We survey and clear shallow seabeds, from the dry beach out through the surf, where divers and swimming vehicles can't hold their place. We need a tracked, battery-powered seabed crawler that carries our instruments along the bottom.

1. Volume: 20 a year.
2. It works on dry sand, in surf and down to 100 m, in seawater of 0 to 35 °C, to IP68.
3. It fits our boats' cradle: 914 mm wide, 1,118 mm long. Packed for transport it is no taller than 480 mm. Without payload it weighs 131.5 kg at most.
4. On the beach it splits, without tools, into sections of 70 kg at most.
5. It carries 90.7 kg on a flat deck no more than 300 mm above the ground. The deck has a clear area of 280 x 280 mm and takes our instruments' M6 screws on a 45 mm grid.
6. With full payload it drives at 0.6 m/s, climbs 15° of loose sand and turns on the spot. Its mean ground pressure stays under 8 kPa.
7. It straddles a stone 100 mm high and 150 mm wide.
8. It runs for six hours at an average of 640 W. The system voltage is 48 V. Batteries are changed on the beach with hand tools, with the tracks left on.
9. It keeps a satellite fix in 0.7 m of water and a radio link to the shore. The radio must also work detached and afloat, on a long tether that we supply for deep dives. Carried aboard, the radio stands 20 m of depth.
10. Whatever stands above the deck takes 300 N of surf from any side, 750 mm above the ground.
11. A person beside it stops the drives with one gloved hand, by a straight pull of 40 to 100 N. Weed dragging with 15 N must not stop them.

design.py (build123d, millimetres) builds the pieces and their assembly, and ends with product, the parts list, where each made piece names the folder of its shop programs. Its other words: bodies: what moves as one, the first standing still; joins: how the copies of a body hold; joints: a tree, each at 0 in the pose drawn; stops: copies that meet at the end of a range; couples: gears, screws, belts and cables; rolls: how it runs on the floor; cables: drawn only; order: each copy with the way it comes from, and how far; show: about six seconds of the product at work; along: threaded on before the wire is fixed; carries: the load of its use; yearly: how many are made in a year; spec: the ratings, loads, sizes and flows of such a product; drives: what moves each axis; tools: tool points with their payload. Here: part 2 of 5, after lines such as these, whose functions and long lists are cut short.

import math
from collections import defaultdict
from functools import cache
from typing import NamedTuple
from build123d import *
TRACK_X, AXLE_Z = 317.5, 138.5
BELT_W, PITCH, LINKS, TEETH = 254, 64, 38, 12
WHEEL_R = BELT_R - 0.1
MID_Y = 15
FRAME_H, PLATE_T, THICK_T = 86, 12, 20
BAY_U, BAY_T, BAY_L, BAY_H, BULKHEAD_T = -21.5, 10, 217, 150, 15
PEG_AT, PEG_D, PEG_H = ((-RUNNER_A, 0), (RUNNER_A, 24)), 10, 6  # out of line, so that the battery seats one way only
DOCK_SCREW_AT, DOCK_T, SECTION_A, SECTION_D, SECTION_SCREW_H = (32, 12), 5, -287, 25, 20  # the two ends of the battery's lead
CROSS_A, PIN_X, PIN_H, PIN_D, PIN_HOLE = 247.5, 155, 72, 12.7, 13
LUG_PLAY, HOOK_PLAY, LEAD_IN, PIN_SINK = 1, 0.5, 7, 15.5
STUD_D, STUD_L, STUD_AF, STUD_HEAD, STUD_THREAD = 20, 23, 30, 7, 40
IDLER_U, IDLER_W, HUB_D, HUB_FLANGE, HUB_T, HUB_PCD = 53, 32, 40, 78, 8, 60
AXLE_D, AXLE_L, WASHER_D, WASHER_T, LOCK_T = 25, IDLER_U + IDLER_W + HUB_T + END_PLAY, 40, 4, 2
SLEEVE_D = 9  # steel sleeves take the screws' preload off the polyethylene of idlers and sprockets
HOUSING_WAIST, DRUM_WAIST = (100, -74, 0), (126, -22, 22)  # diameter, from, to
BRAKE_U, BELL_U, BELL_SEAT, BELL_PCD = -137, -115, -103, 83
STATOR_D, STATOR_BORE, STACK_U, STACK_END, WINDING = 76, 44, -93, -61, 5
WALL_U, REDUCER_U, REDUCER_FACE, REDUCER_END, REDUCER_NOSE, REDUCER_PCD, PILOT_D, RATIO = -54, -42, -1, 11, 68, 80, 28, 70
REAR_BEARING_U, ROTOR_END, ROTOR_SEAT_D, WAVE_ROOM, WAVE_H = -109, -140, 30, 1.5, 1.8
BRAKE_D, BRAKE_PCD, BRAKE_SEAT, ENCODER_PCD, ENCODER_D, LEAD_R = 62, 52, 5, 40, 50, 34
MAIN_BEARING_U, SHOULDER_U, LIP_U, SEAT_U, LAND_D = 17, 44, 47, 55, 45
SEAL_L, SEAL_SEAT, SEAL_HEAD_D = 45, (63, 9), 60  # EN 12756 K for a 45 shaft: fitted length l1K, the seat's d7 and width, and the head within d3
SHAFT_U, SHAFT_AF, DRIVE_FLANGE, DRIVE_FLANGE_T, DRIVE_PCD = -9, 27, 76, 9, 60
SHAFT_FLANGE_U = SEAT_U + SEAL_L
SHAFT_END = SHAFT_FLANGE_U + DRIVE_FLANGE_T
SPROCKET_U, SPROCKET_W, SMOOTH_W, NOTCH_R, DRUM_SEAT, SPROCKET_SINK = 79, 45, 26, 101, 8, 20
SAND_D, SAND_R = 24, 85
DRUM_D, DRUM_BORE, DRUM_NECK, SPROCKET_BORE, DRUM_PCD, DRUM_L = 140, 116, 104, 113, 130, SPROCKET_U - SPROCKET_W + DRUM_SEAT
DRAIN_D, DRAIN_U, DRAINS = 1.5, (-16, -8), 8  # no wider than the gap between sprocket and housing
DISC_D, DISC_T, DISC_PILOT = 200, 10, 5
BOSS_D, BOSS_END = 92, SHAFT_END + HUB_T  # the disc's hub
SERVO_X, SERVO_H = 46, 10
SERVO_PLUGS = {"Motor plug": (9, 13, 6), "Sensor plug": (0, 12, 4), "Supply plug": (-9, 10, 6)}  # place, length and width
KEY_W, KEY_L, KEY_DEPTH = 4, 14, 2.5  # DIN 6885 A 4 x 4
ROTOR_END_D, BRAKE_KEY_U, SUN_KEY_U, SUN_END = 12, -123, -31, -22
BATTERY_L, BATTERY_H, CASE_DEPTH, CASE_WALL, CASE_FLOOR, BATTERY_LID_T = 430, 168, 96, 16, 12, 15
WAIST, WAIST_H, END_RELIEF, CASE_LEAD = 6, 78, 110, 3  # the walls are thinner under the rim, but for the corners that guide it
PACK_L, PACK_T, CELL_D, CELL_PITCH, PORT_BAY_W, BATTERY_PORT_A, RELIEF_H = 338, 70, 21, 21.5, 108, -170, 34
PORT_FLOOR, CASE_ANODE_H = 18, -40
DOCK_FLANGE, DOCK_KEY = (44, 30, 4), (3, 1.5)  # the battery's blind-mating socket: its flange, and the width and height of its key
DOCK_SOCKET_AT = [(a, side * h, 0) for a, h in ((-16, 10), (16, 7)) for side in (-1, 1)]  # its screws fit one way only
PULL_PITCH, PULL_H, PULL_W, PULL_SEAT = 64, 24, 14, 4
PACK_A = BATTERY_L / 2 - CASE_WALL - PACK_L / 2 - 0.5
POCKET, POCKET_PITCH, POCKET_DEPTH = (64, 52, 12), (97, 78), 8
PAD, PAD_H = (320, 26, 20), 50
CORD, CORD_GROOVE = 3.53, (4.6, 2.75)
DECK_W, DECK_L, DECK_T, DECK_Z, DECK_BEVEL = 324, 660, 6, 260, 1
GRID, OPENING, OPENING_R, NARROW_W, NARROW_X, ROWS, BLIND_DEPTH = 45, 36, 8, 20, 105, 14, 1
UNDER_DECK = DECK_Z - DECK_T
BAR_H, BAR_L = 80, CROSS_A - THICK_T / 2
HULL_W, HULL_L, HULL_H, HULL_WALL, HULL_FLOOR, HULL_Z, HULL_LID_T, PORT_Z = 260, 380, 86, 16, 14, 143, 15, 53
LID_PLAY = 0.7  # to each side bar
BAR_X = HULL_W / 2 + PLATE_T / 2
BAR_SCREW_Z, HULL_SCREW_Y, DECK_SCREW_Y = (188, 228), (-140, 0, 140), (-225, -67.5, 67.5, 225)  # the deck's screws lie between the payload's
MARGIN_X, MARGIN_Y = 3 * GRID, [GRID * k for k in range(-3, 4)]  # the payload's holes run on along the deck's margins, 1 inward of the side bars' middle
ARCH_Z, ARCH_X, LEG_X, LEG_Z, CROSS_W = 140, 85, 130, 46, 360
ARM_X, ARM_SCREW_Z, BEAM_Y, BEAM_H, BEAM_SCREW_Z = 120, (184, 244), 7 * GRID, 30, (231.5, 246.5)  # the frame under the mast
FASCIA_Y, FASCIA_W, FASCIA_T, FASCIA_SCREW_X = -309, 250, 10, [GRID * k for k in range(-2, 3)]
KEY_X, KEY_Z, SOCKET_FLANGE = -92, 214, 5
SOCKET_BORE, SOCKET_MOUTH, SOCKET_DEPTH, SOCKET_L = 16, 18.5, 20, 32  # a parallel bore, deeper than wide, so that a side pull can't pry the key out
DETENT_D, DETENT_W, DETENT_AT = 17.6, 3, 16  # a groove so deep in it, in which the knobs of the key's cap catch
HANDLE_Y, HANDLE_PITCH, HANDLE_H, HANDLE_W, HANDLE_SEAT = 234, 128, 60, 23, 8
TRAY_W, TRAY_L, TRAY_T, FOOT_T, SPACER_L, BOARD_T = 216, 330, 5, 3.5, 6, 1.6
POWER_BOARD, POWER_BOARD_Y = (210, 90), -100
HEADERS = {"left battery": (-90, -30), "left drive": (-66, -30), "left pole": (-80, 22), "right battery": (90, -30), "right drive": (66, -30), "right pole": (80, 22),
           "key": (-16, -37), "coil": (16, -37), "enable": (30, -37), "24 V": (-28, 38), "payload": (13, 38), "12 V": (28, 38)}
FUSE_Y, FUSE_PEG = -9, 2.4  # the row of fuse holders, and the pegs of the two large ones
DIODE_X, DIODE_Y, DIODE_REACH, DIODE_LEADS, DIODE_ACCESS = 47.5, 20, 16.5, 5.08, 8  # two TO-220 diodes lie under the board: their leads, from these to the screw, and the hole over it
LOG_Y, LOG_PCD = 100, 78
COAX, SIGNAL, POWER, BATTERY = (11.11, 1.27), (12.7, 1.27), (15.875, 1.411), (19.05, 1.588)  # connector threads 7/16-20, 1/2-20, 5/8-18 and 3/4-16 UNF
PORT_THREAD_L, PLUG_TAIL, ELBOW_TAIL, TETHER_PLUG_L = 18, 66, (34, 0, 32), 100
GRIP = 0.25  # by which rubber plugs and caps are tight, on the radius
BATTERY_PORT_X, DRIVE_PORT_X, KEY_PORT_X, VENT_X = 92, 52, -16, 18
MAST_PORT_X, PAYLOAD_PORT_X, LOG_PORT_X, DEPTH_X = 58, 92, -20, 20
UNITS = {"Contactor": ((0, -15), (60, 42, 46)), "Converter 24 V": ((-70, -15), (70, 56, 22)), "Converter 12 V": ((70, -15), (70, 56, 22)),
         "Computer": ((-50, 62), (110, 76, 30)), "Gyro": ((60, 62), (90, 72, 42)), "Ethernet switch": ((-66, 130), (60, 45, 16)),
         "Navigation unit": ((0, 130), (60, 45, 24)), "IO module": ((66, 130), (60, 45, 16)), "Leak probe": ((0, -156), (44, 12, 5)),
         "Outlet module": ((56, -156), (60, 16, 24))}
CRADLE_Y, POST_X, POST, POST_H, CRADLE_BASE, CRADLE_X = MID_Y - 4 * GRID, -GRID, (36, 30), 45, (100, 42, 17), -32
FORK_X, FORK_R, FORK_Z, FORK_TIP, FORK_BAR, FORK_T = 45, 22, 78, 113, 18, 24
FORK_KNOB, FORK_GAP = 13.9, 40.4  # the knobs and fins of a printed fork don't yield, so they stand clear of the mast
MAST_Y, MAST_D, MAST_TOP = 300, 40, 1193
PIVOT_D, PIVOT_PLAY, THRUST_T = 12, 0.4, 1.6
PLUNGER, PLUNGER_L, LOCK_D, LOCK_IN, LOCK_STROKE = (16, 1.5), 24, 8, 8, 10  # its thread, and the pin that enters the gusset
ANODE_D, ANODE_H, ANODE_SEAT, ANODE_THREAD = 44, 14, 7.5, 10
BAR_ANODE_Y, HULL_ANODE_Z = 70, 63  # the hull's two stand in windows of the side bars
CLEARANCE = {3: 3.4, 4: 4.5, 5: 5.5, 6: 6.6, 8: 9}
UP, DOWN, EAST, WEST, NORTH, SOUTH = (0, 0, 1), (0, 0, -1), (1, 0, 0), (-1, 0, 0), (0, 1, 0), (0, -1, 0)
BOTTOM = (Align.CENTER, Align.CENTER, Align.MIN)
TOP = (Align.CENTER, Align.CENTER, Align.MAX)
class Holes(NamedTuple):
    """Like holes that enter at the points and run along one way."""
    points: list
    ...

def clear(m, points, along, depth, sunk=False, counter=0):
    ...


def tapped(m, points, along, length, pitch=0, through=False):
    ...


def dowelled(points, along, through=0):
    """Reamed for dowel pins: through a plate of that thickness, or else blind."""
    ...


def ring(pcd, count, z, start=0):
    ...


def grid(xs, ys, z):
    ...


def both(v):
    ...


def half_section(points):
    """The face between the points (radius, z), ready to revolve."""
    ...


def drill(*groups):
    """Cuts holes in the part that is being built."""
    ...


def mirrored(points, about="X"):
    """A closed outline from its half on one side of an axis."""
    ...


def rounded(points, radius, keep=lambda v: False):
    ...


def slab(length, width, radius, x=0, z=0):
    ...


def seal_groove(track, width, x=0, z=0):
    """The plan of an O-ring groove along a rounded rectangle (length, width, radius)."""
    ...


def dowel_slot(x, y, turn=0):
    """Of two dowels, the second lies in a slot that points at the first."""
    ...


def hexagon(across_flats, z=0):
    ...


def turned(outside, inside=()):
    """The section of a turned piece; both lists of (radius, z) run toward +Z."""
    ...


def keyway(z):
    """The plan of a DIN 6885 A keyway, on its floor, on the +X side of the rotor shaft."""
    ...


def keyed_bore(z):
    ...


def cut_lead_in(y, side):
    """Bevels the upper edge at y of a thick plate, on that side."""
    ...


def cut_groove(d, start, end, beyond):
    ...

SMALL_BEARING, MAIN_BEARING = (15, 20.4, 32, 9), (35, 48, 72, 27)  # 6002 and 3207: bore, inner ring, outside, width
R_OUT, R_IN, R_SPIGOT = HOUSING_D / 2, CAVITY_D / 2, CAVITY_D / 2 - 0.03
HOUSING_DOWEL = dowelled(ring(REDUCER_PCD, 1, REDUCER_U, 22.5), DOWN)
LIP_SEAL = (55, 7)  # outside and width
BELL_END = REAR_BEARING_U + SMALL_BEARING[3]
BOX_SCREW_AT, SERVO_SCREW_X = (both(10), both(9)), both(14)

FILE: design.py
ROTOR_R, SMALL_SEAT, MAIN_SEAT = ROTOR_SEAT_D / 2 - 0.02, SMALL_BEARING[0] + 0.01, MAIN_BEARING[0] + 0.01  # the bearings' seats are ground to k6
ROTOR_SHAFT_SHAPE = [(5.5, ROTOR_END), (6, ROTOR_END + 0.5), (6, BELL_U + 1), (7.2, BELL_U + 1), (SMALL_SEAT / 2, BELL_U + 2), (SMALL_SEAT / 2, BELL_END), (9.5, BELL_END), (9.5, STACK_U - 1),
                     (ROTOR_R - 0.5, STACK_U - 1), (ROTOR_R, STACK_U - 0.5), (ROTOR_R, STACK_END), (17, STACK_END), (17, STACK_END + 3), (9.5, STACK_END + 3), (9.5, WALL_U),
                     (SMALL_SEAT / 2, WALL_U), (SMALL_SEAT / 2, WALL_U + 9.5), (7.2, WALL_U + 10), (6, WALL_U + 10), (6, SUN_END - 0.5), (5.5, SUN_END)]
MAGNET_SEAT = (6.05, 3)


def make_rotor_shaft():
    with BuildPart() as shaft:
        revolve(turned(ROTOR_SHAFT_SHAPE))
        for z in (BRAKE_KEY_U, SUN_KEY_U):
            extrude(keyway(z), amount=5, mode=Mode.SUBTRACT)
        with Locations((0, 0, ROTOR_END)):
            Cylinder(MAGNET_SEAT[0] / 2, MAGNET_SEAT[1], align=BOTTOM, mode=Mode.SUBTRACT)
    return shaft.part


HEX_END, HEX_BORE, HEX_R, FLANGE_R = REDUCER_END + 0.5, SHAFT_AF + 0.1, 15.5, DRIVE_FLANGE / 2 - 0.04
DRIVE_SHAFT_SHAPE = [(HEX_R - 2.5, SHAFT_U), (HEX_R, SHAFT_U + 2.5), (HEX_R, HEX_END), (MAIN_SEAT / 2 - 0.6, HEX_END), (MAIN_SEAT / 2, HEX_END + 1), (MAIN_SEAT / 2, SHOULDER_U),
                     (LAND_D / 2 - 0.8, SHOULDER_U), (LAND_D / 2, SHOULDER_U + 2), (LAND_D / 2, SHAFT_FLANGE_U), (FLANGE_R, SHAFT_FLANGE_U), (FLANGE_R, SHAFT_END - 1), (FLANGE_R - 1, SHAFT_END)]
SHAFT_CLIP_GROOVE = (33, MAIN_BEARING_U - 1.6, MAIN_BEARING_U)  # DIN 471, 35
SHAFT_SCREW = tapped(8, [(0, 0, SHAFT_END)], DOWN, 13)
SHAFT_TAPS = tapped(8, ring(DRIVE_PCD, 6, SHAFT_END, 30), DOWN, DRIVE_FLANGE_T, through=True)


def make_drive_shaft():  # the reducer turns its hexagon; its flange backs the face seal at its fitted length, and centres and drives the disc
    with BuildPart() as shaft:
        revolve(turned(DRIVE_SHAFT_SHAPE))
        cut_groove(*SHAFT_CLIP_GROOVE, LAND_D)
        with BuildSketch(Plane.XY.offset(SHAFT_U)):
            Circle(LAND_D / 2)
            RegularPolygon(SHAFT_AF / 2, 6, major_radius=False, mode=Mode.SUBTRACT)
        extrude(amount=HEX_END - SHAFT_U, mode=Mode.SUBTRACT)
        drill(SHAFT_SCREW, SHAFT_TAPS)
    return shaft.part


DISC_U, DISC_END, DISC_PILOT_R, WASHER_U = SPROCKET_U - DISC_PILOT, SPROCKET_U + DISC_T, DRUM_NECK / 2 - 0.04, BOSS_END - WASHER_T
DISC_SHAPE = [(DISC_PILOT_R - 0.7, DISC_U), (DISC_PILOT_R, DISC_U + 0.7), (DISC_PILOT_R, SPROCKET_U), (DISC_D / 2, SPROCKET_U), (DISC_D / 2, DISC_END - 1), (DISC_D / 2 - 1, DISC_END),
              (BOSS_D / 2 + 4, DISC_END), (BOSS_D / 2, DISC_END + 4), (BOSS_D / 2, BOSS_END - 4), (BOSS_D / 2 - 4, BOSS_END)]
DISC_HOLLOW = [(DRIVE_FLANGE / 2 + 2, DISC_U), (DRIVE_FLANGE / 2 + 2, SHAFT_FLANGE_U - 3), (DRIVE_FLANGE / 2, SHAFT_FLANGE_U), (DRIVE_FLANGE / 2, SHAFT_END), (CLEARANCE[8] / 2, SHAFT_END)]
DISC_RECESS = [(CLEARANCE[8] / 2, WASHER_U), (WASHER_D / 2 + 0.5, WASHER_U), (WASHER_D / 2 + 0.5, BOSS_END)]
DISC_SCREWS = clear(6, ring(DRUM_PCD, 6, DISC_END), DOWN, DISC_T)
BOSS_SCREWS = clear(8, ring(DRIVE_PCD, 6, BOSS_END, 30), DOWN, HUB_T)


def make_drive_disc():
    """Its hollow hub reaches over the face seal to the shaft's flange; its pilot centres the drum."""
    with BuildPart() as disc:
        revolve(turned(DISC_SHAPE, DISC_HOLLOW + DISC_RECESS))
        drill(DISC_SCREWS, BOSS_SCREWS)
    return disc.part


SPROCKET_GRIP = SPROCKET_W - DRUM_SEAT
SPROCKET_SCREWS = Holes(ring(DRUM_PCD, 6, 0), UP, SLEEVE_D + 0.1, SPROCKET_W, counter=(13, SPROCKET_SINK))


def sprocket_notch():
    return rounded(mirrored([(NOTCH_R, 7), (NOTCH_R + 30, 17)])[::-1], 5)


def make_sprocket():
    """The smooth rim runs on the clips, the notched one drives the lugs; sand leaves through the holes."""
    with BuildPart() as sprocket:
        with BuildSketch():
            Circle(WHEEL_R)
            Circle(SPROCKET_BORE / 2, mode=Mode.SUBTRACT)
            with PolarLocations(SAND_R, 6, 30):
                Circle(SAND_D / 2, mode=Mode.SUBTRACT)
        extrude(amount=SPROCKET_W)
        with BuildSketch(Plane.XY.offset(SMOOTH_W)):
            with PolarLocations(0, TEETH):
                add(sprocket_notch())
        extrude(amount=SPROCKET_W, mode=Mode.SUBTRACT)
        with Locations((0, 0, SPROCKET_W)):
            Cylinder(DRUM_D / 2 + 0.1, DRUM_SEAT, align=TOP, mode=Mode.SUBTRACT)
        drill(SPROCKET_SCREWS)
    return sprocket.part


DRUM_END, NECK_R = SPROCKET_U - 0.5, SPROCKET_BORE / 2 - 0.1
DRUM_SHAPE = [(DRUM_D / 2 - 0.7, -DRUM_L), (DRUM_D / 2, 0.7 - DRUM_L), (DRUM_D / 2, DRUM_L - 0.7), (DRUM_D / 2 - 0.7, DRUM_L), (NECK_R, DRUM_L), (NECK_R, DRUM_END - 1), (NECK_R - 0.7, DRUM_END)]
DRUM_HOLLOW = [(DRUM_BORE / 2 + 0.7, -DRUM_L), (DRUM_BORE / 2, 0.7 - DRUM_L), (DRUM_BORE / 2, DRUM_L - 6), (DRUM_NECK / 2, DRUM_L - 3)]
DRUM_SEAT_BORE = [(DRUM_NECK / 2, DRUM_END - 0.7), (DRUM_NECK / 2 + 0.7, DRUM_END)]
DRUM_HOLES = [*[tapped(6, ring(DRUM_PCD, 6, side * DRUM_L), (0, 0, -side), 15) for side in both(1)],
              *[Holes([(x, y, u) for u in DRAIN_U], tuple(-Vector(x, y).normalized()), DRAIN_D, 6) for x, y, _ in ring(DRUM_WAIST[0], DRAINS, 0)]]


def make_drum():  # it shuts gravel out: only grains under 1.5 pass its drains or the inner sprocket's gap, and every gap behind these is 3 or more
    with BuildPart() as drum:
        revolve(turned(DRUM_SHAPE, DRUM_HOLLOW + DRUM_SEAT_BORE))
        cut_groove(*DRUM_WAIST, DRUM_D)
        drill(*DRUM_HOLES)
    return drum.part


ENCODER_AT, ENCODER_PLUG_Y = ring(ENCODER_PCD, 3, 0, 90), -12


def make_encoder_board():
    with BuildPart() as board:
        with BuildSketch():
            Circle(ENCODER_D / 2)
            with Locations(*ENCODER_AT):
                Circle(1.6, mode=Mode.SUBTRACT)
        extrude(amount=BOARD_T)
    return board.part


# ---- bought parts of the drive
def make_ring(bore, outside, start, end):
    with BuildPart() as part:
        revolve(half_section([(bore / 2, start), (outside / 2, start), (outside / 2, end), (bore / 2, end)]))
    return part.part


def ball_rows(size, rows, play=0):
    with BuildPart() as balls:
        with Locations(*[(0, 0, size[3] * (k + 0.5) / rows) for k in range(rows)]):
            Torus(size[1] / 2 + 0.5, size[3] / rows / 6 + play)
    return balls.part


def make_bearing_inner(size, rows=1):
    with BuildPart() as inner:
        add(make_ring(size[0], size[1], 0, size[3]))
        add(ball_rows(size, rows, 0.03), mode=Mode.SUBTRACT)
    return inner.part


def make_bearing_outer(size, rows=1):
    with BuildPart() as outer:
        add(make_ring(size[1] + 0.6, size[2], 0, size[3]))
        add(ball_rows(size, rows))
    return outer.part


def make_stator():
    with BuildPart() as stator:
        revolve(half_section([(STATOR_BORE / 2, STACK_U), (STATOR_D / 2 - 0.02, STACK_U), (STATOR_D / 2 - 0.02, STACK_END), (STATOR_BORE / 2, STACK_END)]))
        with BuildSketch(Plane.XY.offset(STACK_U - WINDING)):
            with PolarLocations(29.5, 12):
                RectangleRounded(12, 10, 3)
        extrude(amount=STACK_END - STACK_U + 2 * WINDING)
    return stator.part


def make_rotor():
    return make_ring(ROTOR_SEAT_D, STATOR_BORE - 1, STACK_U, STACK_END)


REDUCER_SCREWS = clear(5, ring(REDUCER_PCD, 8, REDUCER_FACE), DOWN, REDUCER_FACE - REDUCER_U)
GEAR_U, CARRIER_END = SUN_END + 8, REDUCER_END - 6


def make_reducer_case():  # screwed from the output end, so that it comes out without touching the motor
    r = R_IN - 0.05
    with BuildPart() as case:
        revolve(turned([(r - 0.7, REDUCER_U), (r, REDUCER_U + 0.7), (r, REDUCER_FACE), (REDUCER_NOSE / 2, REDUCER_FACE), (REDUCER_NOSE / 2, REDUCER_END - 2), (REDUCER_NOSE / 2 - 2, REDUCER_END)],
                       [(9.1, REDUCER_U), (9.1, GEAR_U - 6.1), (12.1, GEAR_U - 6.1), (12.1, GEAR_U), (24.1, GEAR_U), (24.1, CARRIER_END + 0.1), (21.1, CARRIER_END + 0.1), (21.1, REDUCER_END)]))
        drill(REDUCER_SCREWS, HOUSING_DOWEL._replace(along=UP))
    return case.part


def make_reducer_input():
    with BuildPart() as sun:
        revolve(turned([(9, REDUCER_U - 1), (9, GEAR_U - 6), (12, GEAR_U - 6), (12, GEAR_U)]))
        extrude(keyed_bore(REDUCER_U - 1), amount=SUN_END - REDUCER_U + 2, mode=Mode.SUBTRACT)
    return sun.part


def make_reducer_output():
    with BuildPart() as carrier:
        revolve(turned([(24, GEAR_U + 0.1), (24, CARRIER_END), (21, CARRIER_END), (21, REDUCER_END)]))
        extrude(hexagon(HEX_BORE, SHAFT_U - 1), amount=REDUCER_END - SHAFT_U + 1, mode=Mode.SUBTRACT)
    return carrier.part


BRAKE_SCREWS = clear(4, ring(BRAKE_PCD, 3, BRAKE_U, 30), UP, BELL_U - BRAKE_U, counter=BRAKE_SEAT)
BRAKE_TAPS = tapped(3, [(x, y, BRAKE_U) for x, y, _ in ENCODER_AT], UP, 7)


def make_brake_body():
    with BuildPart() as brake:
        revolve(turned([(BRAKE_D / 2, BRAKE_U), (BRAKE_D / 2, BELL_U)], [(10.5, BRAKE_U), (10.5, BELL_U - 4.4), (21, BELL_U - 4.4), (21, BELL_U)]))
        drill(BRAKE_SCREWS, BRAKE_TAPS)
    return brake.part


def make_brake_disc():
    with BuildPart() as disc:
        revolve(turned([(10, BELL_U - 16), (10, BELL_U - 4.2), (20.5, BELL_U - 4.2), (20.5, BELL_U - 0.2)]))
        extrude(keyed_bore(BRAKE_U), amount=BELL_U - BRAKE_U, mode=Mode.SUBTRACT)
    return disc.part


SERVO_SCREWS = clear(3, grid(SERVO_SCREW_X, [0], FOOT_T), DOWN, FOOT_T)


def make_servo_plug(name, tight=0.04):
    """Keyed by its size and by one cut corner, and so much wider than its socket."""
    y, length, width = SERVO_PLUGS[name]
    with BuildPart() as plug:
        with BuildSketch(Plane.XY.offset(SERVO_H / 2)) as outline:
            with Locations((0, y)):
                Rectangle(length, width + tight)
            chamfer(outline.vertices().sort_by(Axis((0, 0, 0), (1, 1, 0)))[-1], 1.5)
        extrude(amount=SERVO_H)
    return plug.part


def make_servo_drive():
    plugs = [make_servo_plug(name, 0) for name in SERVO_PLUGS]
    with BuildPart() as servo:
        extrude(slab(35, 29, 4), amount=FOOT_T)
        extrude(slab(21, 28, 1), amount=SERVO_H)
        add(plugs, mode=Mode.SUBTRACT)
        drill(SERVO_SCREWS)
    return servo.part


def make_lip_seal():
    """Drawn free: its rim is 0.3 over the bore, its lip 0.6 under the shaft. Grease fills the room out to the face seal."""
    with BuildPart() as seal:
        r, width, land = LIP_SEAL[0] / 2 + 0.15, LIP_SEAL[1], LAND_D / 2
        revolve(half_section([(land + 0.8, 0), (r, 0), (r, width), (r - 2, width), (r - 2, 2), (land + 2.5, 2), (land + 2.5, width - 1), (land + 0.8, width - 1), (land - 0.3, width - 2.5)]))
    return seal.part


SEAL_RING = (58, 8)  # the lapped rings' outside, and the running one's width


def make_face_seal_cup():
    """Seals the seat in the nose; drawn free."""
    return make_ring(SEAL_RING[0] - 0.6, SEAL_SEAT[0] + 0.6, 2, 6)


def make_face_seal_seat():
    """Its back flange bears on the nose's step."""
    outside, width = SEAL_SEAT
    with BuildPart() as seat:
        revolve(turned([(outside / 2 - 0.1, 0), (outside / 2 - 0.1, 2), (SEAL_RING[0] / 2, 2), (SEAL_RING[0] / 2, width)], [(LAND_D / 2 + 0.5, 0), (LAND_D / 2 + 0.5, width)]))
    return seat.part


def make_face_seal_bellows():
    """Seals the running ring to the shaft and drives it; drawn free."""
    start, r = SEAL_SEAT[1] + 0.5, LAND_D / 2
    with BuildPart() as bellows:
        revolve(turned([(r + 3, start), (r + 3, SEAL_L)], [(r + 0.8, start), (r + 0.8, SEAL_L - 15), (r - 0.4, SEAL_L - 13), (r - 0.4, SEAL_L)]))
    return bellows.part


def make_face_seal_ring():
    face, back, r, head = SEAL_SEAT[1], SEAL_SEAT[1] + SEAL_RING[1], LAND_D / 2 + 2.6, SEAL_HEAD_D / 2
    with BuildPart() as runner:
        revolve(turned([(SEAL_RING[0] / 2, face), (SEAL_RING[0] / 2, back), (head, back), (head, back + 2), (r + 1.5, back + 2), (r + 1.5, SEAL_L - 2), (head, SEAL_L - 2), (head, SEAL_L)],
                       [(r, face), (r, back), (r + 0.6, back), (r + 0.6, SEAL_L - 8), (r, SEAL_L - 8), (r, SEAL_L)]))
        with Locations((0, 0, (back + SEAL_L) / 2)):
            with Locations(*[(0, 0, 6.5 * (k - 1.5)) for k in range(4)]):
                Torus(head - 2, 1.8)
    return runner.part


def make_parallel_key():
    with BuildPart() as key:
        extrude(keyway(0), amount=KEY_W)
    return key.part


def make_wave_washer():
    # Presses on the rear bearing's outer ring; drawn free, with its waves as ramps
    r, t = SMALL_BEARING[2] / 2 - 0.3, 0.4
    wave = [(-r - 1, 0), (-11, 0), (-4, WAVE_H - t), (4, WAVE_H - t), (11, 0), (r + 1, 0)]
    with BuildPart() as washer:
        with BuildSketch(Plane.XZ):
            Polygon(*wave, *[(x, z + t) for x, z in wave[::-1]], align=None)
        extrude(amount=r + 1, both=True)
        Cylinder(r, 4 * WAVE_H, mode=Mode.INTERSECT)
        Cylinder(13, 4 * WAVE_H, mode=Mode.SUBTRACT)
    return washer.part


def make_circlip(bore, outside, thickness, gap):
    with BuildPart() as clip:
        with BuildSketch():
            Circle(outside / 2)
            Circle(bore / 2, mode=Mode.SUBTRACT)
            Rectangle(outside, gap, align=(Align.MIN, Align.CENTER), mode=Mode.SUBTRACT)
        extrude(amount=-thickness)
    return clip.part


# ================================================================ battery
CAVITY_L, CAVITY_H = BATTERY_L - 2 * CASE_WALL, BATTERY_H - 2 * CASE_WALL
BATTERY_SEAL = (CAVITY_L + 7.6, CAVITY_H + 7.6, 14)
BATTERY_LID_AT = grid((-190, -95, 0, 95, 190), both(BATTERY_H / 2 - 5.2), 0) + grid(both(BATTERY_L / 2 - 5.2), [0], 0)
CASE_TAPS = tapped(4, [(x, y, CASE_DEPTH) for x, y, _ in BATTERY_LID_AT], DOWN, 12)
CASE_PORT = Holes([(BATTERY_PORT_A, 0, 0)], UP, BATTERY[0] + 0.2, PORT_FLOOR)
CASE_SOCKET = tapped(4, [(BATTERY_PORT_A + a, h, 0) for a, h, _ in DOCK_SOCKET_AT], UP, 9.5)  # these clock the socket to the seats for the pegs
CASE_RELIEF = tapped(SIGNAL[0], [(BATTERY_PORT_A, RELIEF_H, 0)], UP, PORT_FLOOR, SIGNAL[1], True)
CASE_ANODE = tapped(6, [(BATTERY_PORT_A, CASE_ANODE_H, 0)], UP, ANODE_THREAD)
CASE_PEGS = Holes([(a, h, 0) for a, h in PEG_AT], UP, PEG_D + 0.3, PEG_H + 0.5)
LID_PULL = tapped(5, grid([0], both(PULL_PITCH / 2), BATTERY_LID_T), DOWN, 9.5)
BATTERY_LID_SCREWS = clear(4, [(x, y, BATTERY_LID_T) for x, y, _ in BATTERY_LID_AT], DOWN, BATTERY_LID_T, counter=5)


def battery_outline():
    return slab(BATTERY_L, BATTERY_H, 12)

def battery_cavity():
    step = CAVITY_L / 2 - PACK_L - 1
    return rounded(mirrored([(CAVITY_L / 2, CAVITY_H / 2), (step, CAVITY_H / 2), (step, PORT_BAY_W / 2), (-CAVITY_L / 2, PORT_BAY_W / 2)]), 10, lambda v: v.X == step and abs(v.Y) == PORT_BAY_W / 2)


def cell_room(z=0):
    return slab(PACK_L + 1, CAVITY_H, 10, PACK_A, z)


def battery_waist():
    with BuildSketch() as outline:
        RectangleRounded(BATTERY_L, BATTERY_H - 2 * WAIST, 12)
        with Locations(*[(a, 0) for a in both(BATTERY_L / 2 - WAIST + 20)]):
            RectangleRounded(40, END_RELIEF, 10, mode=Mode.SUBTRACT)
    return outline.sketch


def make_battery_case():
    with BuildPart() as case:
        extrude(battery_waist(), amount=WAIST_H)
        chamfer(case.edges().group_by(Axis.Z)[0], CASE_LEAD)
        extrude(Pos(0, 0, WAIST_H) * battery_outline(), amount=CASE_DEPTH - WAIST_H)
        extrude(Pos(0, 0, PORT_FLOOR) * battery_cavity(), amount=CASE_DEPTH, dir=UP, mode=Mode.SUBTRACT)
        extrude(cell_room(CASE_FLOOR), amount=CASE_DEPTH, mode=Mode.SUBTRACT)
        extrude(seal_groove(BATTERY_SEAL, CORD_GROOVE[0], z=CASE_DEPTH), amount=-CORD_GROOVE[1], mode=Mode.SUBTRACT)
        drill(CASE_TAPS, CASE_PORT, CASE_SOCKET, CASE_RELIEF, CASE_ANODE, CASE_PEGS)
    return case.part


def battery_pockets():
    with BuildSketch() as outline:
        with GridLocations(*POCKET_PITCH, 4, 2):
            RectangleRounded(*POCKET)
    return outline.sketch


def make_battery_lid():
    with BuildPart() as lid:
        extrude(battery_outline(), amount=BATTERY_LID_T)
        extrude(Pos(0, 0, BATTERY_LID_T) * battery_pockets(), amount=-POCKET_DEPTH, mode=Mode.SUBTRACT)
        drill(BATTERY_LID_SCREWS, LID_PULL)
    return lid.part


PULL_SCREWS = clear(5, grid([0], both(PULL_PITCH / 2), PULL_H), DOWN, PULL_H, counter=PULL_H - PULL_SEAT)


def make_battery_pull():
    """Bought pull handle."""
    with BuildPart() as pull:
        with BuildSketch(Plane.YZ):
            add(rounded(mirrored([(PULL_PITCH / 2 + 7, 0), (PULL_PITCH / 2 + 7, PULL_H)], "Y"), 2, lambda v: v.Y == 0))
            RectangleRounded(PULL_PITCH - 14, 2 * (PULL_H - 5), 4, mode=Mode.SUBTRACT)
        extrude(amount=PULL_W / 2, both=True)
        drill(PULL_SCREWS)
    return pull.part


def make_cell_pack():  # 13S8P of 21700 cells between two holders
    cells = [((column - 7.25 + row % 2 / 2) * CELL_PITCH, (row - 3) * CELL_PITCH * math.sqrt(0.75)) for row in range(7) for column in range(15)]
    with BuildPart() as pack:
        for z in (0, PACK_T - 5):
            extrude(slab(PACK_L, CAVITY_H - 0.6, 10.5, z=z), amount=5)
        with Locations(*cells[:13 * 8]):
            Cylinder(CELL_D / 2, PACK_T, align=BOTTOM)
    return pack.part


def make_management_board():
    with BuildPart() as board:
        extrude(slab(180, 62, 3), amount=3)
        extrude(slab(110, 54, 2, -25), amount=10)
    return board.part


def foam_pad_outline():
    return slab(PAD[0], PAD[1], 4)


def make_foam_pad():  # drawn free; the lid squeezes it by 30%
    with BuildPart() as pad:
        extrude(foam_pad_outline(), amount=PAD[2])
    return pad.part


def make_laid_seal(track, cord):
    """An O-ring as it lies in a rectangular groove."""
    path = slab(*track).wire()
    with BuildPart() as seal:
        with BuildSketch(Plane(path @ 0, z_dir=path % 0)):
            Circle(cord / 2)
        sweep(path=path)
    return seal.part


# ================================================================ hull and deck
HULL_SEAL = (HULL_W - 2 * HULL_WALL + 7.6, HULL_L - 2 * HULL_WALL + 7.6, 16)
HULL_LID_AT = grid(both(HULL_W / 2 - 5), [42 * k for k in range(-4, 5)], 0) + grid((*both(22), *both(75)), both(HULL_L / 2 - 5), 0)
TRAY_AT = (both(TRAY_W / 2 - 14), both(TRAY_L / 2 - 7))
HULL_TAPS = tapped(5, [(x, y, HULL_H) for x, y, _ in HULL_LID_AT], DOWN, 12)


def ports(thread, xs, end):
    return tapped(thread[0], grid(xs, [end * HULL_L / 2], PORT_Z), (0, -end, 0), HULL_WALL, thread[1], True)


HULL_ANODES = [tapped(6, [(side * HULL_W / 2, -side * BAR_ANODE_Y, HULL_ANODE_Z)], (-side, 0, 0), ANODE_THREAD) for side in both(1)]
HULL_HOLES = (*HULL_ANODES, ports(BATTERY, both(BATTERY_PORT_X), -1), ports(POWER, both(DRIVE_PORT_X), -1), ports(SIGNAL, (KEY_PORT_X, VENT_X), -1),
              ports(SIGNAL, (-MAST_PORT_X, *both(PAYLOAD_PORT_X), LOG_PORT_X, DEPTH_X), 1), ports(COAX, [MAST_PORT_X], 1),
              *[tapped(6, grid([side * HULL_W / 2], HULL_SCREW_Y, PORT_Z), (-side, 0, 0), 10) for side in both(1)],
              tapped(4, grid(*TRAY_AT, HULL_FLOOR), DOWN, 8), tapped(4, [(x, y + LOG_Y, z) for x, y, z in ring(LOG_PCD, 3, 0, 30)], UP, 8))


def hull_outline():
    return slab(HULL_W, HULL_L, 12)


def hull_cavity(z=0):
    return slab(HULL_W - 2 * HULL_WALL, HULL_L - 2 * HULL_WALL, 12, z=z)


def make_hull_box():
    with BuildPart() as hull:
        extrude(hull_outline(), amount=HULL_H)
        extrude(hull_cavity(HULL_FLOOR), amount=HULL_H, mode=Mode.SUBTRACT)
        extrude(seal_groove(HULL_SEAL, CORD_GROOVE[0], z=HULL_H), amount=-CORD_GROOVE[1], mode=Mode.SUBTRACT)
        drill(HULL_TAPS, *HULL_HOLES)
    return hull.part


HULL_LID_SCREWS = clear(5, [(x, y, HULL_LID_T) for x, y, _ in HULL_LID_AT], DOWN, HULL_LID_T)
HULL_LID_JACKS = tapped(5, grid([0], both(HULL_L / 2 - 5), HULL_LID_T), DOWN, HULL_LID_T, through=True)  # two of its screws lift it off its seal here


def hull_lid_outline():
    return slab(HULL_W - 2 * LID_PLAY, HULL_L, 12)


def make_hull_lid():
    with BuildPart() as lid:
        extrude(hull_lid_outline(), amount=HULL_LID_T)
        drill(HULL_LID_SCREWS, HULL_LID_JACKS)
    return lid.part


def unit_screws(size):
    return clear(3, grid(both(size[0] / 2 - 4), [0], FOOT_T), DOWN, FOOT_T)


BOARD_AT = grid((0, *both(POWER_BOARD[0] / 2 - 5)), both(POWER_BOARD[1] / 2 - 5), 0)
TRAY_SCREWS = clear(4, grid(*TRAY_AT, TRAY_T), DOWN, TRAY_T)
DIODE_AT = grid(both(DIODE_X), [DIODE_Y + DIODE_REACH], 0)
TRAY_HOLES = (TRAY_SCREWS, tapped(3, [(x, y + POWER_BOARD_Y, TRAY_T) for x, y, _ in BOARD_AT + DIODE_AT]
                                  + [(at[0] + x, at[1], TRAY_T) for at, size in UNITS.values() for x, _, _ in unit_screws(size).points], DOWN, TRAY_T, through=True))


def tray_outline():
    return slab(TRAY_W, TRAY_L, 8)


def make_tray():  # lies flat on the hull's floor, which takes its heat to the sea
    with BuildPart() as tray:
        extrude(tray_outline(), amount=TRAY_T)
        drill(*TRAY_HOLES)
    return tray.part


def make_power_board():
    with BuildPart() as board:
        with BuildSketch():
            Rectangle(*POWER_BOARD)
            with Locations(*BOARD_AT):
                Circle(1.6, mode=Mode.SUBTRACT)
            with Locations(*[(HEADERS[f"{side} battery"][0], FUSE_Y) for side in ("left", "right")]):
                Circle(FUSE_PEG / 2, mode=Mode.SUBTRACT)
            with Locations(*DIODE_AT):
                Circle(DIODE_ACCESS / 2, mode=Mode.SUBTRACT)
                with Locations(*grid(both(DIODE_LEADS / 2), [-DIODE_REACH], 0)):
                    Circle(0.55, mode=Mode.SUBTRACT)
        extrude(amount=BOARD_T)
    return board.part


DIODE_TAB = 3
DIODE_SCREW = Holes([(0, 0, DIODE_TAB)], DOWN, 3.2, DIODE_TAB)


def make_rail_diode():  # its insulated back is screwed to the tray on heat paste; its leads are bent up into the board
    top = SPACER_L + BOARD_T + 1
    with BuildPart() as diode:
        with BuildSketch(Plane.YZ):
            Polygon((2.8, 0), (2.8, DIODE_TAB), (-3.8, DIODE_TAB), (-3.8, 4.5), (-12.2, 4.5), (-12.2, 0), align=None)
        extrude(amount=5, both=True)
        with BuildSketch(*[Plane.YZ.offset(x) for x in both(DIODE_LEADS / 2)]):
            Polygon((-12, 2.5), (-12, 3), (0.25 - DIODE_REACH, 3), (0.25 - DIODE_REACH, top), (-0.25 - DIODE_REACH, top), (-0.25 - DIODE_REACH, 2.5), align=None)
        extrude(amount=0.4, both=True)
        drill(DIODE_SCREW)
    return diode.part


def make_unit(size, barrel=False):
    """A bought module with a screw foot at each end"""
    length, width, height = size
    with BuildPart() as unit:
        extrude(slab(length, width, 4), amount=FOOT_T)
        if barrel:
            Cylinder(width / 2, height, align=BOTTOM)
        else:
            extrude(slab(length - 16, width, 2), amount=height)
        drill(unit_screws(size))
    return unit.part


BAR_DOWEL_Z = sum(BAR_SCREW_Z) / 2
CROSS_SCREWS = clear(8, grid(both(BAR_X), BAR_SCREW_Z, THICK_T), DOWN, THICK_T, sunk=True)
CROSS_ARMS = clear(6, grid(both(ARM_X), ARM_SCREW_Z, 0), UP, THICK_T)
CROSS_HOLES = (CROSS_SCREWS, CROSS_ARMS, Holes(grid(both(PIN_X), [AXLE_Z + PIN_H], THICK_T), DOWN, PIN_HOLE, THICK_T, sink=PIN_SINK),
               dowelled([(-BAR_X, BAR_DOWEL_Z, 0)], UP, THICK_T), tapped(6, [(GRID, UNDER_DECK, THICK_T / 2)], SOUTH, 15), tapped(8, [(0, UNDER_DECK, THICK_T / 2)], SOUTH, 19))
CROSS_SLOT = (BAR_X, BAR_DOWEL_Z)  # takes the hull's width as it comes
CABLE_WINDOW, CABLE_WINDOW_Z = (220, 62, 12), 190  # the plugs are drawn off through it


def cross_member_outline():
    hook_z, slot = AXLE_Z - PIN_H, STUD_D + 2 * HOOK_PLAY
    with BuildSketch() as outline:
        add(rounded(mirrored([(ARCH_X, ARCH_Z), (LEG_X, LEG_Z), (CROSS_W / 2, LEG_Z), (CROSS_W / 2, UNDER_DECK - 22), (DECK_W / 2 - 6, UNDER_DECK)], "Y"), 8))
        with Locations((0, CABLE_WINDOW_Z)):
            RectangleRounded(*CABLE_WINDOW, mode=Mode.SUBTRACT)
        with Locations(*[(x, hook_z + STUD_D / 2 - 25) for x in both(PIN_X)]):  # with the slots' ends on the studs, the pins' holes are in line
            SlotOverall(50, slot, rotation=90, mode=Mode.SUBTRACT)
        fillet([v for v in outline.vertices() if abs(v.Y - LEG_Z) < 0.01 and abs(abs(v.X) - PIN_X) < slot / 2 + 0.1], 4)
    return outline.sketch


def make_cross_member():
    with BuildPart() as member:
        extrude(cross_member_outline(), amount=THICK_T)
        cut_lead_in(LEG_Z, -1)
        extrude(dowel_slot(*CROSS_SLOT), amount=THICK_T, mode=Mode.SUBTRACT)
        drill(*CROSS_HOLES)
    return member.part


ARM_ROOT, ARM_END = CROSS_A + THICK_T / 2, BEAM_Y - PLATE_T / 2
ARM_HOLES = (tapped(6, grid([ARM_ROOT], ARM_SCREW_Z, PLATE_T / 2), EAST, 13), tapped(6, grid([ARM_END], BEAM_SCREW_Z, PLATE_T / 2), WEST, 15))
BEAM_SCREWS = clear(6, grid(both(ARM_X), BEAM_SCREW_Z, PLATE_T), DOWN, PLATE_T)
BEAM_HOLES = (BEAM_SCREWS, tapped(6, [(GRID, UNDER_DECK, PLATE_T / 2)], SOUTH, 15), tapped(8, [(0, UNDER_DECK, PLATE_T / 2)], SOUTH, 19))


def mast_arm_outline():
    low = UNDER_DECK - BAR_H
    return rounded([(ARM_ROOT, low), (ARM_ROOT + 16, low), (ARM_END, UNDER_DECK - BEAM_H), (ARM_END, UNDER_DECK), (ARM_ROOT, UNDER_DECK)], 2)


def make_mast_arm():  # two arms and a beam take the mast's leverage off the thin deck
    with BuildPart() as arm:
        extrude(mast_arm_outline(), amount=PLATE_T)
        drill(*ARM_HOLES)
    return arm.part


def mast_beam_outline():
    return rounded(mirrored([(ARM_X + PLATE_T / 2, UNDER_DECK - BEAM_H), (ARM_X + PLATE_T / 2, UNDER_DECK)], "Y"), 2)


def make_mast_beam():
    with BuildPart() as beam:
        extrude(mast_beam_outline(), amount=PLATE_T)
        drill(*BEAM_HOLES)
    return beam.part


HANDLE_IN, HANDLE_OUT = HANDLE_Y - HANDLE_PITCH / 2, HANDLE_Y + HANDLE_PITCH / 2
BAR_SCREWS = clear(6, grid(HULL_SCREW_Y, [HULL_Z + PORT_Z], PLATE_T), DOWN, PLATE_T)
BAR_HOLES = (BAR_SCREWS, tapped(5, grid(DECK_SCREW_Y, [UNDER_DECK], PLATE_T / 2), SOUTH, 12), tapped(6, grid(both(HANDLE_IN), [UNDER_DECK], PLATE_T / 2), SOUTH, 13),
             Holes(grid(MARGIN_Y, [UNDER_DECK], MARGIN_X - HULL_W / 2), SOUTH, CLEARANCE[6], 9, True),  # room for the tips of the payload's screws
             *[tapped(8, grid([end * BAR_L], BAR_SCREW_Z, PLATE_T / 2), (-end, 0, 0), 17) for end in both(1)])
BAR_DOWELS = [dowelled([(end * BAR_L, BAR_DOWEL_Z, PLATE_T / 2)], (-end, 0, 0)) for end in both(1)]
BAR_ANODE = tapped(6, [(BAR_ANODE_Y, HULL_Z + PORT_Z + 12, PLATE_T)], DOWN, PLATE_T, through=True)


def side_bar_outline():
    with BuildSketch() as outline:
        with Locations((0, UNDER_DECK - BAR_H / 2)):
            RectangleRounded(2 * BAR_L, BAR_H, 2)
        with Locations(*[(y, UNDER_DECK - BAR_H / 2 - 4) for y in both(182)]):
            RectangleRounded(56, 44, 10, mode=Mode.SUBTRACT)
        with Locations((-BAR_ANODE_Y, HULL_Z + HULL_ANODE_Z)):
            RectangleRounded(56, ANODE_D + 4, 10, mode=Mode.SUBTRACT)
    return outline.sketch


def make_side_bar():
    with BuildPart() as bar:
        extrude(side_bar_outline(), amount=PLATE_T)
        drill(*BAR_HOLES, *BAR_DOWELS, BAR_ANODE)
    return bar.part


ROW_Y = [GRID * (k - (ROWS - 1) / 2) for k in range(ROWS)]
DECK_SCREWS = clear(5, grid(both(BAR_X), DECK_SCREW_Y, DECK_T), DOWN, DECK_T, sunk=True)
FASCIA_SCREWS = clear(5, grid(FASCIA_SCREW_X, [FASCIA_Y + FASCIA_T / 2 - MID_Y], DECK_T), DOWN, DECK_T, sunk=True)
TOE_AT, HEEL_AT = (grid([x], (CROSS_A, BEAM_Y), 0) for x in (-GRID, 0))  # the mast foot's screws
CRADLE_AT = grid((POST_X, 0), [CRADLE_Y - MID_Y], DECK_T)
DECK_BOLTS = CRADLE_AT + TOE_AT + grid(both(BAR_X), (*both(HANDLE_IN), *both(HANDLE_OUT)), 0)
# Payloads are screwed on from above, with M6 screws that reach 6 to 14 past the deck's top: the hull's lid lies 16 under it
DECK_FIXINGS = tapped(6, [p for p in grid([GRID * k for k in range(-2, 3)], [GRID * k for k in range(-6, 7)], DECK_T) if p not in CRADLE_AT]
                       + grid(both(MARGIN_X), MARGIN_Y, DECK_T), DOWN, DECK_T, through=True)


def deck_openings(blind):
    """The rows over the cross members are blind."""
    rows = [y for y in ROW_Y if (abs(y) == CROSS_A) == blind]
    with BuildSketch() as outline:
        with Locations(*grid([GRID * (k - 1.5) for k in range(4)], rows, 0)):
            RectangleRounded(OPENING, OPENING, OPENING_R)
        with Locations(*grid(both(NARROW_X), rows, 0)):
            RectangleRounded(NARROW_W, OPENING, OPENING_R)
    return outline.sketch


def deck_outline():
    with BuildSketch() as outline:
        RectangleRounded(DECK_W, DECK_L, 8)
        add(deck_openings(False), mode=Mode.SUBTRACT)
        for m, places in ((6, DECK_BOLTS), (8, HEEL_AT)):
            with Locations(*[p[:2] for p in places]):
                Circle(CLEARANCE[m] / 2, mode=Mode.SUBTRACT)
    return outline.sketch


def make_deck():
    with BuildPart() as deck:
        extrude(deck_outline(), amount=DECK_T)
        chamfer(deck.faces().sort_by(Axis.Z)[-1].outer_wire().edges(), DECK_BEVEL)
        extrude(Pos(0, 0, DECK_T) * deck_openings(True), amount=-BLIND_DEPTH, mode=Mode.SUBTRACT)
        drill(DECK_SCREWS, FASCIA_SCREWS, DECK_FIXINGS)
    return deck.part


SOCKET_THREAD = (24, 1.5)
FASCIA_HOLES = (tapped(5, grid(FASCIA_SCREW_X, [UNDER_DECK], FASCIA_T / 2), SOUTH, 12), tapped(SOCKET_THREAD[0], [(KEY_X, KEY_Z, FASCIA_T)], DOWN, FASCIA_T, SOCKET_THREAD[1], True))


def fascia_outline():
    return rounded(mirrored([(FASCIA_W / 2, UNDER_DECK - BAR_H), (FASCIA_W / 2, UNDER_DECK)], "Y"), 12, lambda v: v.Y == UNDER_DECK)


def make_fascia():
    with BuildPart() as fascia:
        extrude(fascia_outline(), amount=FASCIA_T)
        drill(*FASCIA_HOLES)
    return fascia.part


SOCKET_FLOOR = SOCKET_FLANGE - SOCKET_DEPTH
SOCKET_SHAPE = [(10.5, -SOCKET_L), (10.5, -13), (11, -13), (12, -12), (12, 0), (20, 0), (20, SOCKET_FLANGE - 1.5), (18.5, SOCKET_FLANGE)]
SOCKET_HOLLOW = [(0, SOCKET_FLOOR), (SOCKET_BORE / 2, SOCKET_FLOOR), (SOCKET_BORE / 2, SOCKET_FLANGE - 3), (SOCKET_MOUTH / 2, SOCKET_FLANGE)]
SOCKET_DETENT = (DETENT_D, SOCKET_FLANGE - DETENT_AT - DETENT_W / 2, SOCKET_FLANGE - DETENT_AT + DETENT_W / 2)
SOCKET_RELIEF = (21.6, -3, 0)
SOCKET_TAP = tapped(8, [(0, 0, -SOCKET_L)], UP, 10)
SOCKET_PINS = Holes(ring(31, 2, SOCKET_FLANGE, 45), DOWN, 3, 2.5, True)  # for a pin spanner


def make_key_socket():
    with BuildPart() as socket:
        revolve(turned(SOCKET_SHAPE, [(0, -SOCKET_L), *SOCKET_HOLLOW]))
        cut_groove(*SOCKET_RELIEF, 25)
        cut_groove(*SOCKET_DETENT, SOCKET_BORE)
        drill(SOCKET_TAP, SOCKET_PINS)
    return socket.part


KEY_STEM, KEY_MAGNET = SOCKET_DEPTH - 1.5, (8.05, 5)
KEY_SHAPE = [(5.5, -KEY_STEM), (6, 0.5 - KEY_STEM), (6, 0), (11, 0), (11, 14), (14.5, 14), (15, 14.5), (15, 19), (14, 20), (5.5, 20), (5.5, 31), (4.5, 32)]
KEY_EYE = Holes([(0, 5.5, 26)], SOUTH, 4.5, 11)


def make_power_key():
    with BuildPart() as key:
        revolve(turned(KEY_SHAPE))
        with Locations((0, 0, -KEY_STEM)):
            Cylinder(KEY_MAGNET[0] / 2, KEY_MAGNET[1], align=BOTTOM, mode=Mode.SUBTRACT)
        drill(KEY_EYE)
    return key.part


def make_key_cap():
    """Bought rubber cap, drawn free. Its ribs grip the bore and their knobs catch in the groove: it takes a straight pull of about 65 N. Water passes between the ribs."""
    r, ribs = SOCKET_BORE / 2 - 0.2, 8
    with BuildPart() as cap:
        revolve(turned([(r - 0.4, -SOCKET_DEPTH), (r, 0.5 - SOCKET_DEPTH), (r, 0)], [(0, -SOCKET_DEPTH), (0, -KEY_STEM), (6 - GRIP, -KEY_STEM), (6 - GRIP, 0)]))
        with Locations((0, 0, -3)):
            with PolarLocations(SOCKET_BORE / 2 + GRIP - 1, ribs):
                Cylinder(1, DETENT_AT - DETENT_W / 2 - 3.5, align=TOP)
        with Locations((0, 0, -DETENT_AT)):
            with PolarLocations(DETENT_D / 2 - 0.2 - 1.3, ribs):
                Sphere(1.3)
    return cap.part


def make_reed_switch():
    with BuildPart() as switch:
        Cylinder(4, 9, align=TOP)
        extrude(hexagon(12), amount=10)
    return switch.part


def make_handle():
    """Bought bridge handle."""
    half = HANDLE_PITCH / 2
    with BuildPart() as handle:
        with BuildSketch(Plane.YZ):
            add(rounded(mirrored([(half - 12, 0), (half + 11, 0), (half + 11, HANDLE_H - 20), (half - 3, HANDLE_H)], "Y"), 8, lambda v: v.Y == 0))
            with Locations((0, 0)):
                RectangleRounded(2 * half - 24, 2 * (HANDLE_H - 17), 12, mode=Mode.SUBTRACT)
        extrude(amount=HANDLE_W / 2, both=True)
        chamfer([e for f in handle.faces().filter_by(Axis.X) for e in f.edges() if e.center().Z > 0.1], 2.5)
        drill(clear(6, grid([0], both(half), HANDLE_H), DOWN, HANDLE_H, counter=HANDLE_H - HANDLE_SEAT))
    return handle.part


POST_SPIGOT, BARREL_D, BARREL_L, BARREL_Z = (20, 16, 6), 10, 16, 8
POST_SCREW = clear(6, [(POST_X, 0, 0)], UP, POST_H)
FOOT_SCREW = Holes([(0, 0, CRADLE_BASE[2])], DOWN, CLEARANCE[6], CRADLE_BASE[2], counter=(13, 2))
STRAP_SCREW = Holes([(POST_X - POST[0] / 2, 0, CRADLE_BASE[2] + 8)], EAST, 6, 9)  # for an insert; its screw holds the strap's end
BARREL_TAP = tapped(6, [(0, 0, -BARREL_D / 2)], UP, BARREL_D, through=True)


def make_cradle_base():
    with BuildPart() as base:
        extrude(slab(CRADLE_BASE[0], CRADLE_BASE[1], 10, CRADLE_X), amount=CRADLE_BASE[2])
        fillet(base.edges().group_by(Axis.Z)[-1], 3)
        extrude(slab(*POST, 4, POST_X), amount=POST_H)
        extrude(slab(POST_SPIGOT[0] + 0.6, POST_SPIGOT[1] + 0.6, 2, POST_X, POST_H), amount=-POST_SPIGOT[2] - 0.5, mode=Mode.SUBTRACT)
        drill(POST_SCREW, FOOT_SCREW, STRAP_SCREW)
    return base.part


def make_cradle_fork():
    bend = FORK_R + FORK_BAR / 2
    with BuildPart() as fork:
        with BuildLine(Plane.XZ) as horns:
            Line((FORK_X - bend, FORK_TIP), (FORK_X - bend, FORK_Z))
            CenterArc((FORK_X, FORK_Z), bend, 180, 180)
            Line((FORK_X + bend, FORK_Z), (FORK_X + bend, FORK_TIP))
        sweep(slab(FORK_BAR, FORK_T, 6, FORK_X - bend, FORK_TIP), horns.wire())
        loft([slab(44, FORK_T + 4, 7, -1, 11), slab(34, FORK_T - 2, 7, FORK_X - 11, FORK_Z - bend + 3)])
        extrude(slab(48, POST[1] + 4, 5, -1), amount=11)
        with Locations(*[(FORK_X + x, 0, FORK_TIP) for x in both(FORK_GAP / 2 + FORK_KNOB)]):
            Sphere(FORK_KNOB)
        with BuildSketch(Plane.XZ):  # fins that centre the mast, and two barbs for the strap
            with Locations((FORK_X, FORK_Z)):
                with Locations(*[(x, 12) for x in both(FORK_GAP / 2 + 3.5)], *[(bend + FORK_BAR / 2, z) for z in (6, 18)]):
                    RegularPolygon(3.5, 4)
                with PolarLocations(FORK_GAP / 2 + 3.5, 4, 195, 200):
                    RegularPolygon(3.5, 4)
        extrude(amount=4, both=True)
        for side in both(1):  # a groove runs down each face of the horns
            with BuildSketch(Plane.XZ.offset(side * (FORK_T / 2 - 1.2))):
                with Locations((FORK_X, FORK_Z)):
                    Circle(bend + 1.5)
                    Circle(bend - 1.5, mode=Mode.SUBTRACT)
                    Rectangle(4 * bend, 2 * bend, align=(Align.CENTER, Align.MIN), mode=Mode.SUBTRACT)
                    with Locations(*[(x, 0) for x in both(bend)]):
                        Rectangle(3, FORK_TIP - FORK_Z - FORK_KNOB, align=(Align.CENTER, Align.MIN))
            extrude(amount=side * 4, mode=Mode.SUBTRACT)
        extrude(slab(POST_SPIGOT[0], POST_SPIGOT[1], 2), amount=-POST_SPIGOT[2])
        drill(clear(6, [(0, 0, -POST_SPIGOT[2])], UP, 23), Holes([(0, POST[1], BARREL_Z)], SOUTH, BARREL_D + 0.4, POST[1] + BARREL_L / 2 + 0.3))
    return fork.part


def make_barrel_nut():
    with BuildPart() as nut:
        Cylinder(BARREL_D / 2, BARREL_L, rotation=(90, 0, 0))
        drill(BARREL_TAP)
    return nut.part


# ---- wet-mate connectors and other bought fittings
PORT_RINGS, PORT_CORD, PORT_GROOVE = {COAX: 12, SIGNAL: 14, POWER: 17, BATTERY: 20}, 1.5, (2, 1.15)  # the O-rings under the fittings' heads


def cut_port_groove(thread):
    middle = PORT_RINGS[thread] + PORT_CORD
    cut_groove(middle - PORT_GROOVE[0], 0, PORT_GROOVE[1], middle + PORT_GROOVE[0])


def make_socket(thread):
    d = thread[0]
    with BuildPart() as socket:
        Cylinder(d / 2, PORT_THREAD_L, align=TOP)
        extrude(hexagon(round(d + 6.3)), amount=8)
        Cylinder((d + 3) / 2, 24, align=BOTTOM)
        cut_port_groove(thread)
    return socket.part


def make_plug(thread, tail="straight"):
    r = (thread[0] + 3) / 2
    with BuildPart() as plug:
        body = [(r + 4, 9), (r + 4, 30), (r + 2, 32)]
        end = {"straight": [(r + 2, 42), (5.5, PLUG_TAIL)], "elbow": [(r + 2, 40), (r, 42)], "blank": [(r, 36)]}[tail]
        revolve(turned(body + end, [(r - GRIP, 9), (r - GRIP, 24), (0, 24), (0, end[-1][1])]))
        if tail == "elbow":
            with Locations(Plane((0, 0, ELBOW_TAIL[2]), z_dir=EAST)):
                Cone(7.5, 5.5, ELBOW_TAIL[0], align=BOTTOM)
    return plug.part


DOCK_SCREWS = clear(4, grid(both(DOCK_SCREW_AT[0]), both(DOCK_SCREW_AT[1]), BAY_T + DOCK_T), DOWN, DOCK_T)
SECTION_SCREWS = clear(4, grid([0], both(SECTION_SCREW_H), -PLATE_T - 4), UP, 4)
SECTION_TAIL = (26, 0, -PLATE_T - 7)
DOCK_SOCKET_SCREWS = clear(4, [(a, h, DOCK_FLANGE[2]) for a, h, _ in DOCK_SOCKET_AT], DOWN, DOCK_FLANGE[2])


def make_dock_socket():  # its flange is screwed to the case on a face O-ring, so its contacts stand alike on every battery
    r, (width, height) = (BATTERY[0] + 3) / 2, DOCK_KEY
    with BuildPart() as socket:
        extrude(slab(*DOCK_FLANGE[:2], 4), amount=DOCK_FLANGE[2])
        revolve(turned([(BATTERY[0] / 2 - 0.5, -PORT_THREAD_L), (BATTERY[0] / 2, 0.5 - PORT_THREAD_L), (BATTERY[0] / 2, 0), (r, 0), (r, 23), (r - 1, 24)]))
        with BuildSketch(Plane.XZ):
            Polygon((r - 2, 0), (r + height, 0), (r + height, 21), (r - 2, 24), align=None)
        extrude(amount=width / 2, both=True)
        cut_port_groove(BATTERY)
        drill(DOCK_SOCKET_SCREWS)
    return socket.part


def make_dock_plug():  # the battery's socket finds its bell mouth, and the key its flared keyway, as the battery slides home
    r, (width, height) = (BATTERY[0] + 3) / 2, DOCK_KEY
    with BuildPart() as plug:
        extrude(slab(2 * DOCK_SCREW_AT[0] + 12, 2 * DOCK_SCREW_AT[1] + 10, 5, z=BAY_T), amount=DOCK_T)
        revolve(turned([(r + 5, BAY_T), (r + 5, 30), (r + 2, 40), (r, 42)]))
        revolve(turned([(r + 2.5, BAY_T), (r - GRIP, BAY_T + 4), (r - GRIP, 24)]), mode=Mode.SUBTRACT)
        with BuildSketch(Plane.YZ):
            Polygon(*mirrored([(width / 2 + 2, BAY_T), (width / 2 + 0.1, BAY_T + 4), (width / 2 + 0.1, 24)], "Y"), align=None)
        extrude(amount=r + height + 0.3, dir=WEST, mode=Mode.SUBTRACT)
        with Locations(Plane((0, 0, ELBOW_TAIL[2]), z_dir=EAST)):
            Cone(7.5, 5.5, ELBOW_TAIL[0], align=BOTTOM)
        drill(DOCK_SCREWS)
    return plug.part


def make_section_socket():  # the hull's lead or the charger plugs in here, in the open beside the drive
    with BuildPart() as socket:
        extrude(slab(SECTION_D + 4, 2 * SECTION_SCREW_H + 12, 8, z=-PLATE_T), amount=-4)
        revolve(turned([(7, -PLATE_T - 12), (7, -PLATE_T - 2), (SECTION_D / 2, -PLATE_T - 2), (SECTION_D / 2, 8), ((BATTERY[0] + 3) / 2, 8), ((BATTERY[0] + 3) / 2, 24)]))
        with Locations(Plane((0, 0, SECTION_TAIL[2]), z_dir=EAST)):
            Cylinder(4.8, SECTION_TAIL[0], align=BOTTOM)
        drill(SECTION_SCREWS)
    return socket.part


def make_screw_in_fitting(height):
    with BuildPart() as fitting:
        Cylinder(SIGNAL[0] / 2, PORT_THREAD_L, align=TOP)
        extrude(hexagon(19), amount=7)
        Cylinder(7.5, height, align=BOTTOM)
        cut_port_groove(SIGNAL)
    return fitting.part


LOG_SCREWS = clear(4, ring(LOG_PCD, 3, 5, 150), DOWN, 5)


def make_doppler_log():
    with BuildPart() as log:
        revolve(turned([(44, 0), (44, 5), (33, 5), (33, 21), (28, 25)]))
        drill(LOG_SCREWS)
    return log.part


def make_anode():
    with BuildPart() as anode:
        revolve(turned([(ANODE_D / 2, 0), (ANODE_D / 2, 6), (16, ANODE_H)]))
        drill(clear(6, [(0, 0, ANODE_H)], DOWN, ANODE_H, counter=ANODE_H - ANODE_SEAT))
    return anode.part


PIN_HEAD = [(9, 0), (9, 4), (7.5, 5), (7.5, 18), (9, 19), (9, 25), (4, 25), (4, 29), (3.5, 30)]
PIN_GRIP = 43.2


def make_joining_pin():
    """Ball-lock pin; the button in its head lets the balls in."""
    r = PIN_D / 2
    with BuildPart() as pin:
        revolve(turned([(r - 1, -PIN_GRIP - 8), (r, -PIN_GRIP - 7), (r, 0), *PIN_HEAD]))
        with Locations(*[(0, y, -PIN_GRIP - 1.9) for y in both(r - 1.3)]):
            Sphere(2)
    return pin.part


PLUNGER_END, PLUNGER_SEAT = 18, -14

def make_plunger_body():
    """Bought indexing plunger; its spring, in the chamber, drives the pin into the gusset."""
    bore = LOCK_D / 2 + 0.05
    with BuildPart() as body:
        extrude(hexagon(19), amount=5)
        revolve(turned([(PLUNGER[0] / 2 - 1, -PLUNGER_L), (PLUNGER[0] / 2, 1 - PLUNGER_L), (PLUNGER[0] / 2, 0), (7.5, 0), (7.5, PLUNGER_END)]))
        revolve(turned([(bore, -PLUNGER_L), (bore, PLUNGER_SEAT), (5.5, PLUNGER_SEAT), (5.5, PLUNGER_SEAT + 4 + LOCK_STROKE), (bore, PLUNGER_SEAT + 4 + LOCK_STROKE), (bore, PLUNGER_END)]),
                mode=Mode.SUBTRACT)
    return body.part


def make_mast_lever():
    """The plunger's pin, with its L-handle."""
    r, tip = LOCK_D / 2, -MAST_D - THRUST_T - LOCK_IN
    with BuildPart() as lever:
        revolve(turned([(r - 1, tip), (r, tip + 1.5), (r, PLUNGER_SEAT), (5.4, PLUNGER_SEAT), (5.4, PLUNGER_SEAT + 4), (r, PLUNGER_SEAT + 4), (r, PLUNGER_END + 0.3), (8.3, PLUNGER_END + 0.3), *PIN_HEAD[4:]]))
        with Locations(Plane((0, 0, 23), z_dir=EAST)):
            Cylinder(4.5, 28, align=BOTTOM)
            with Locations((0, 0, 31)):
                Sphere(7.5)
    return lever.part
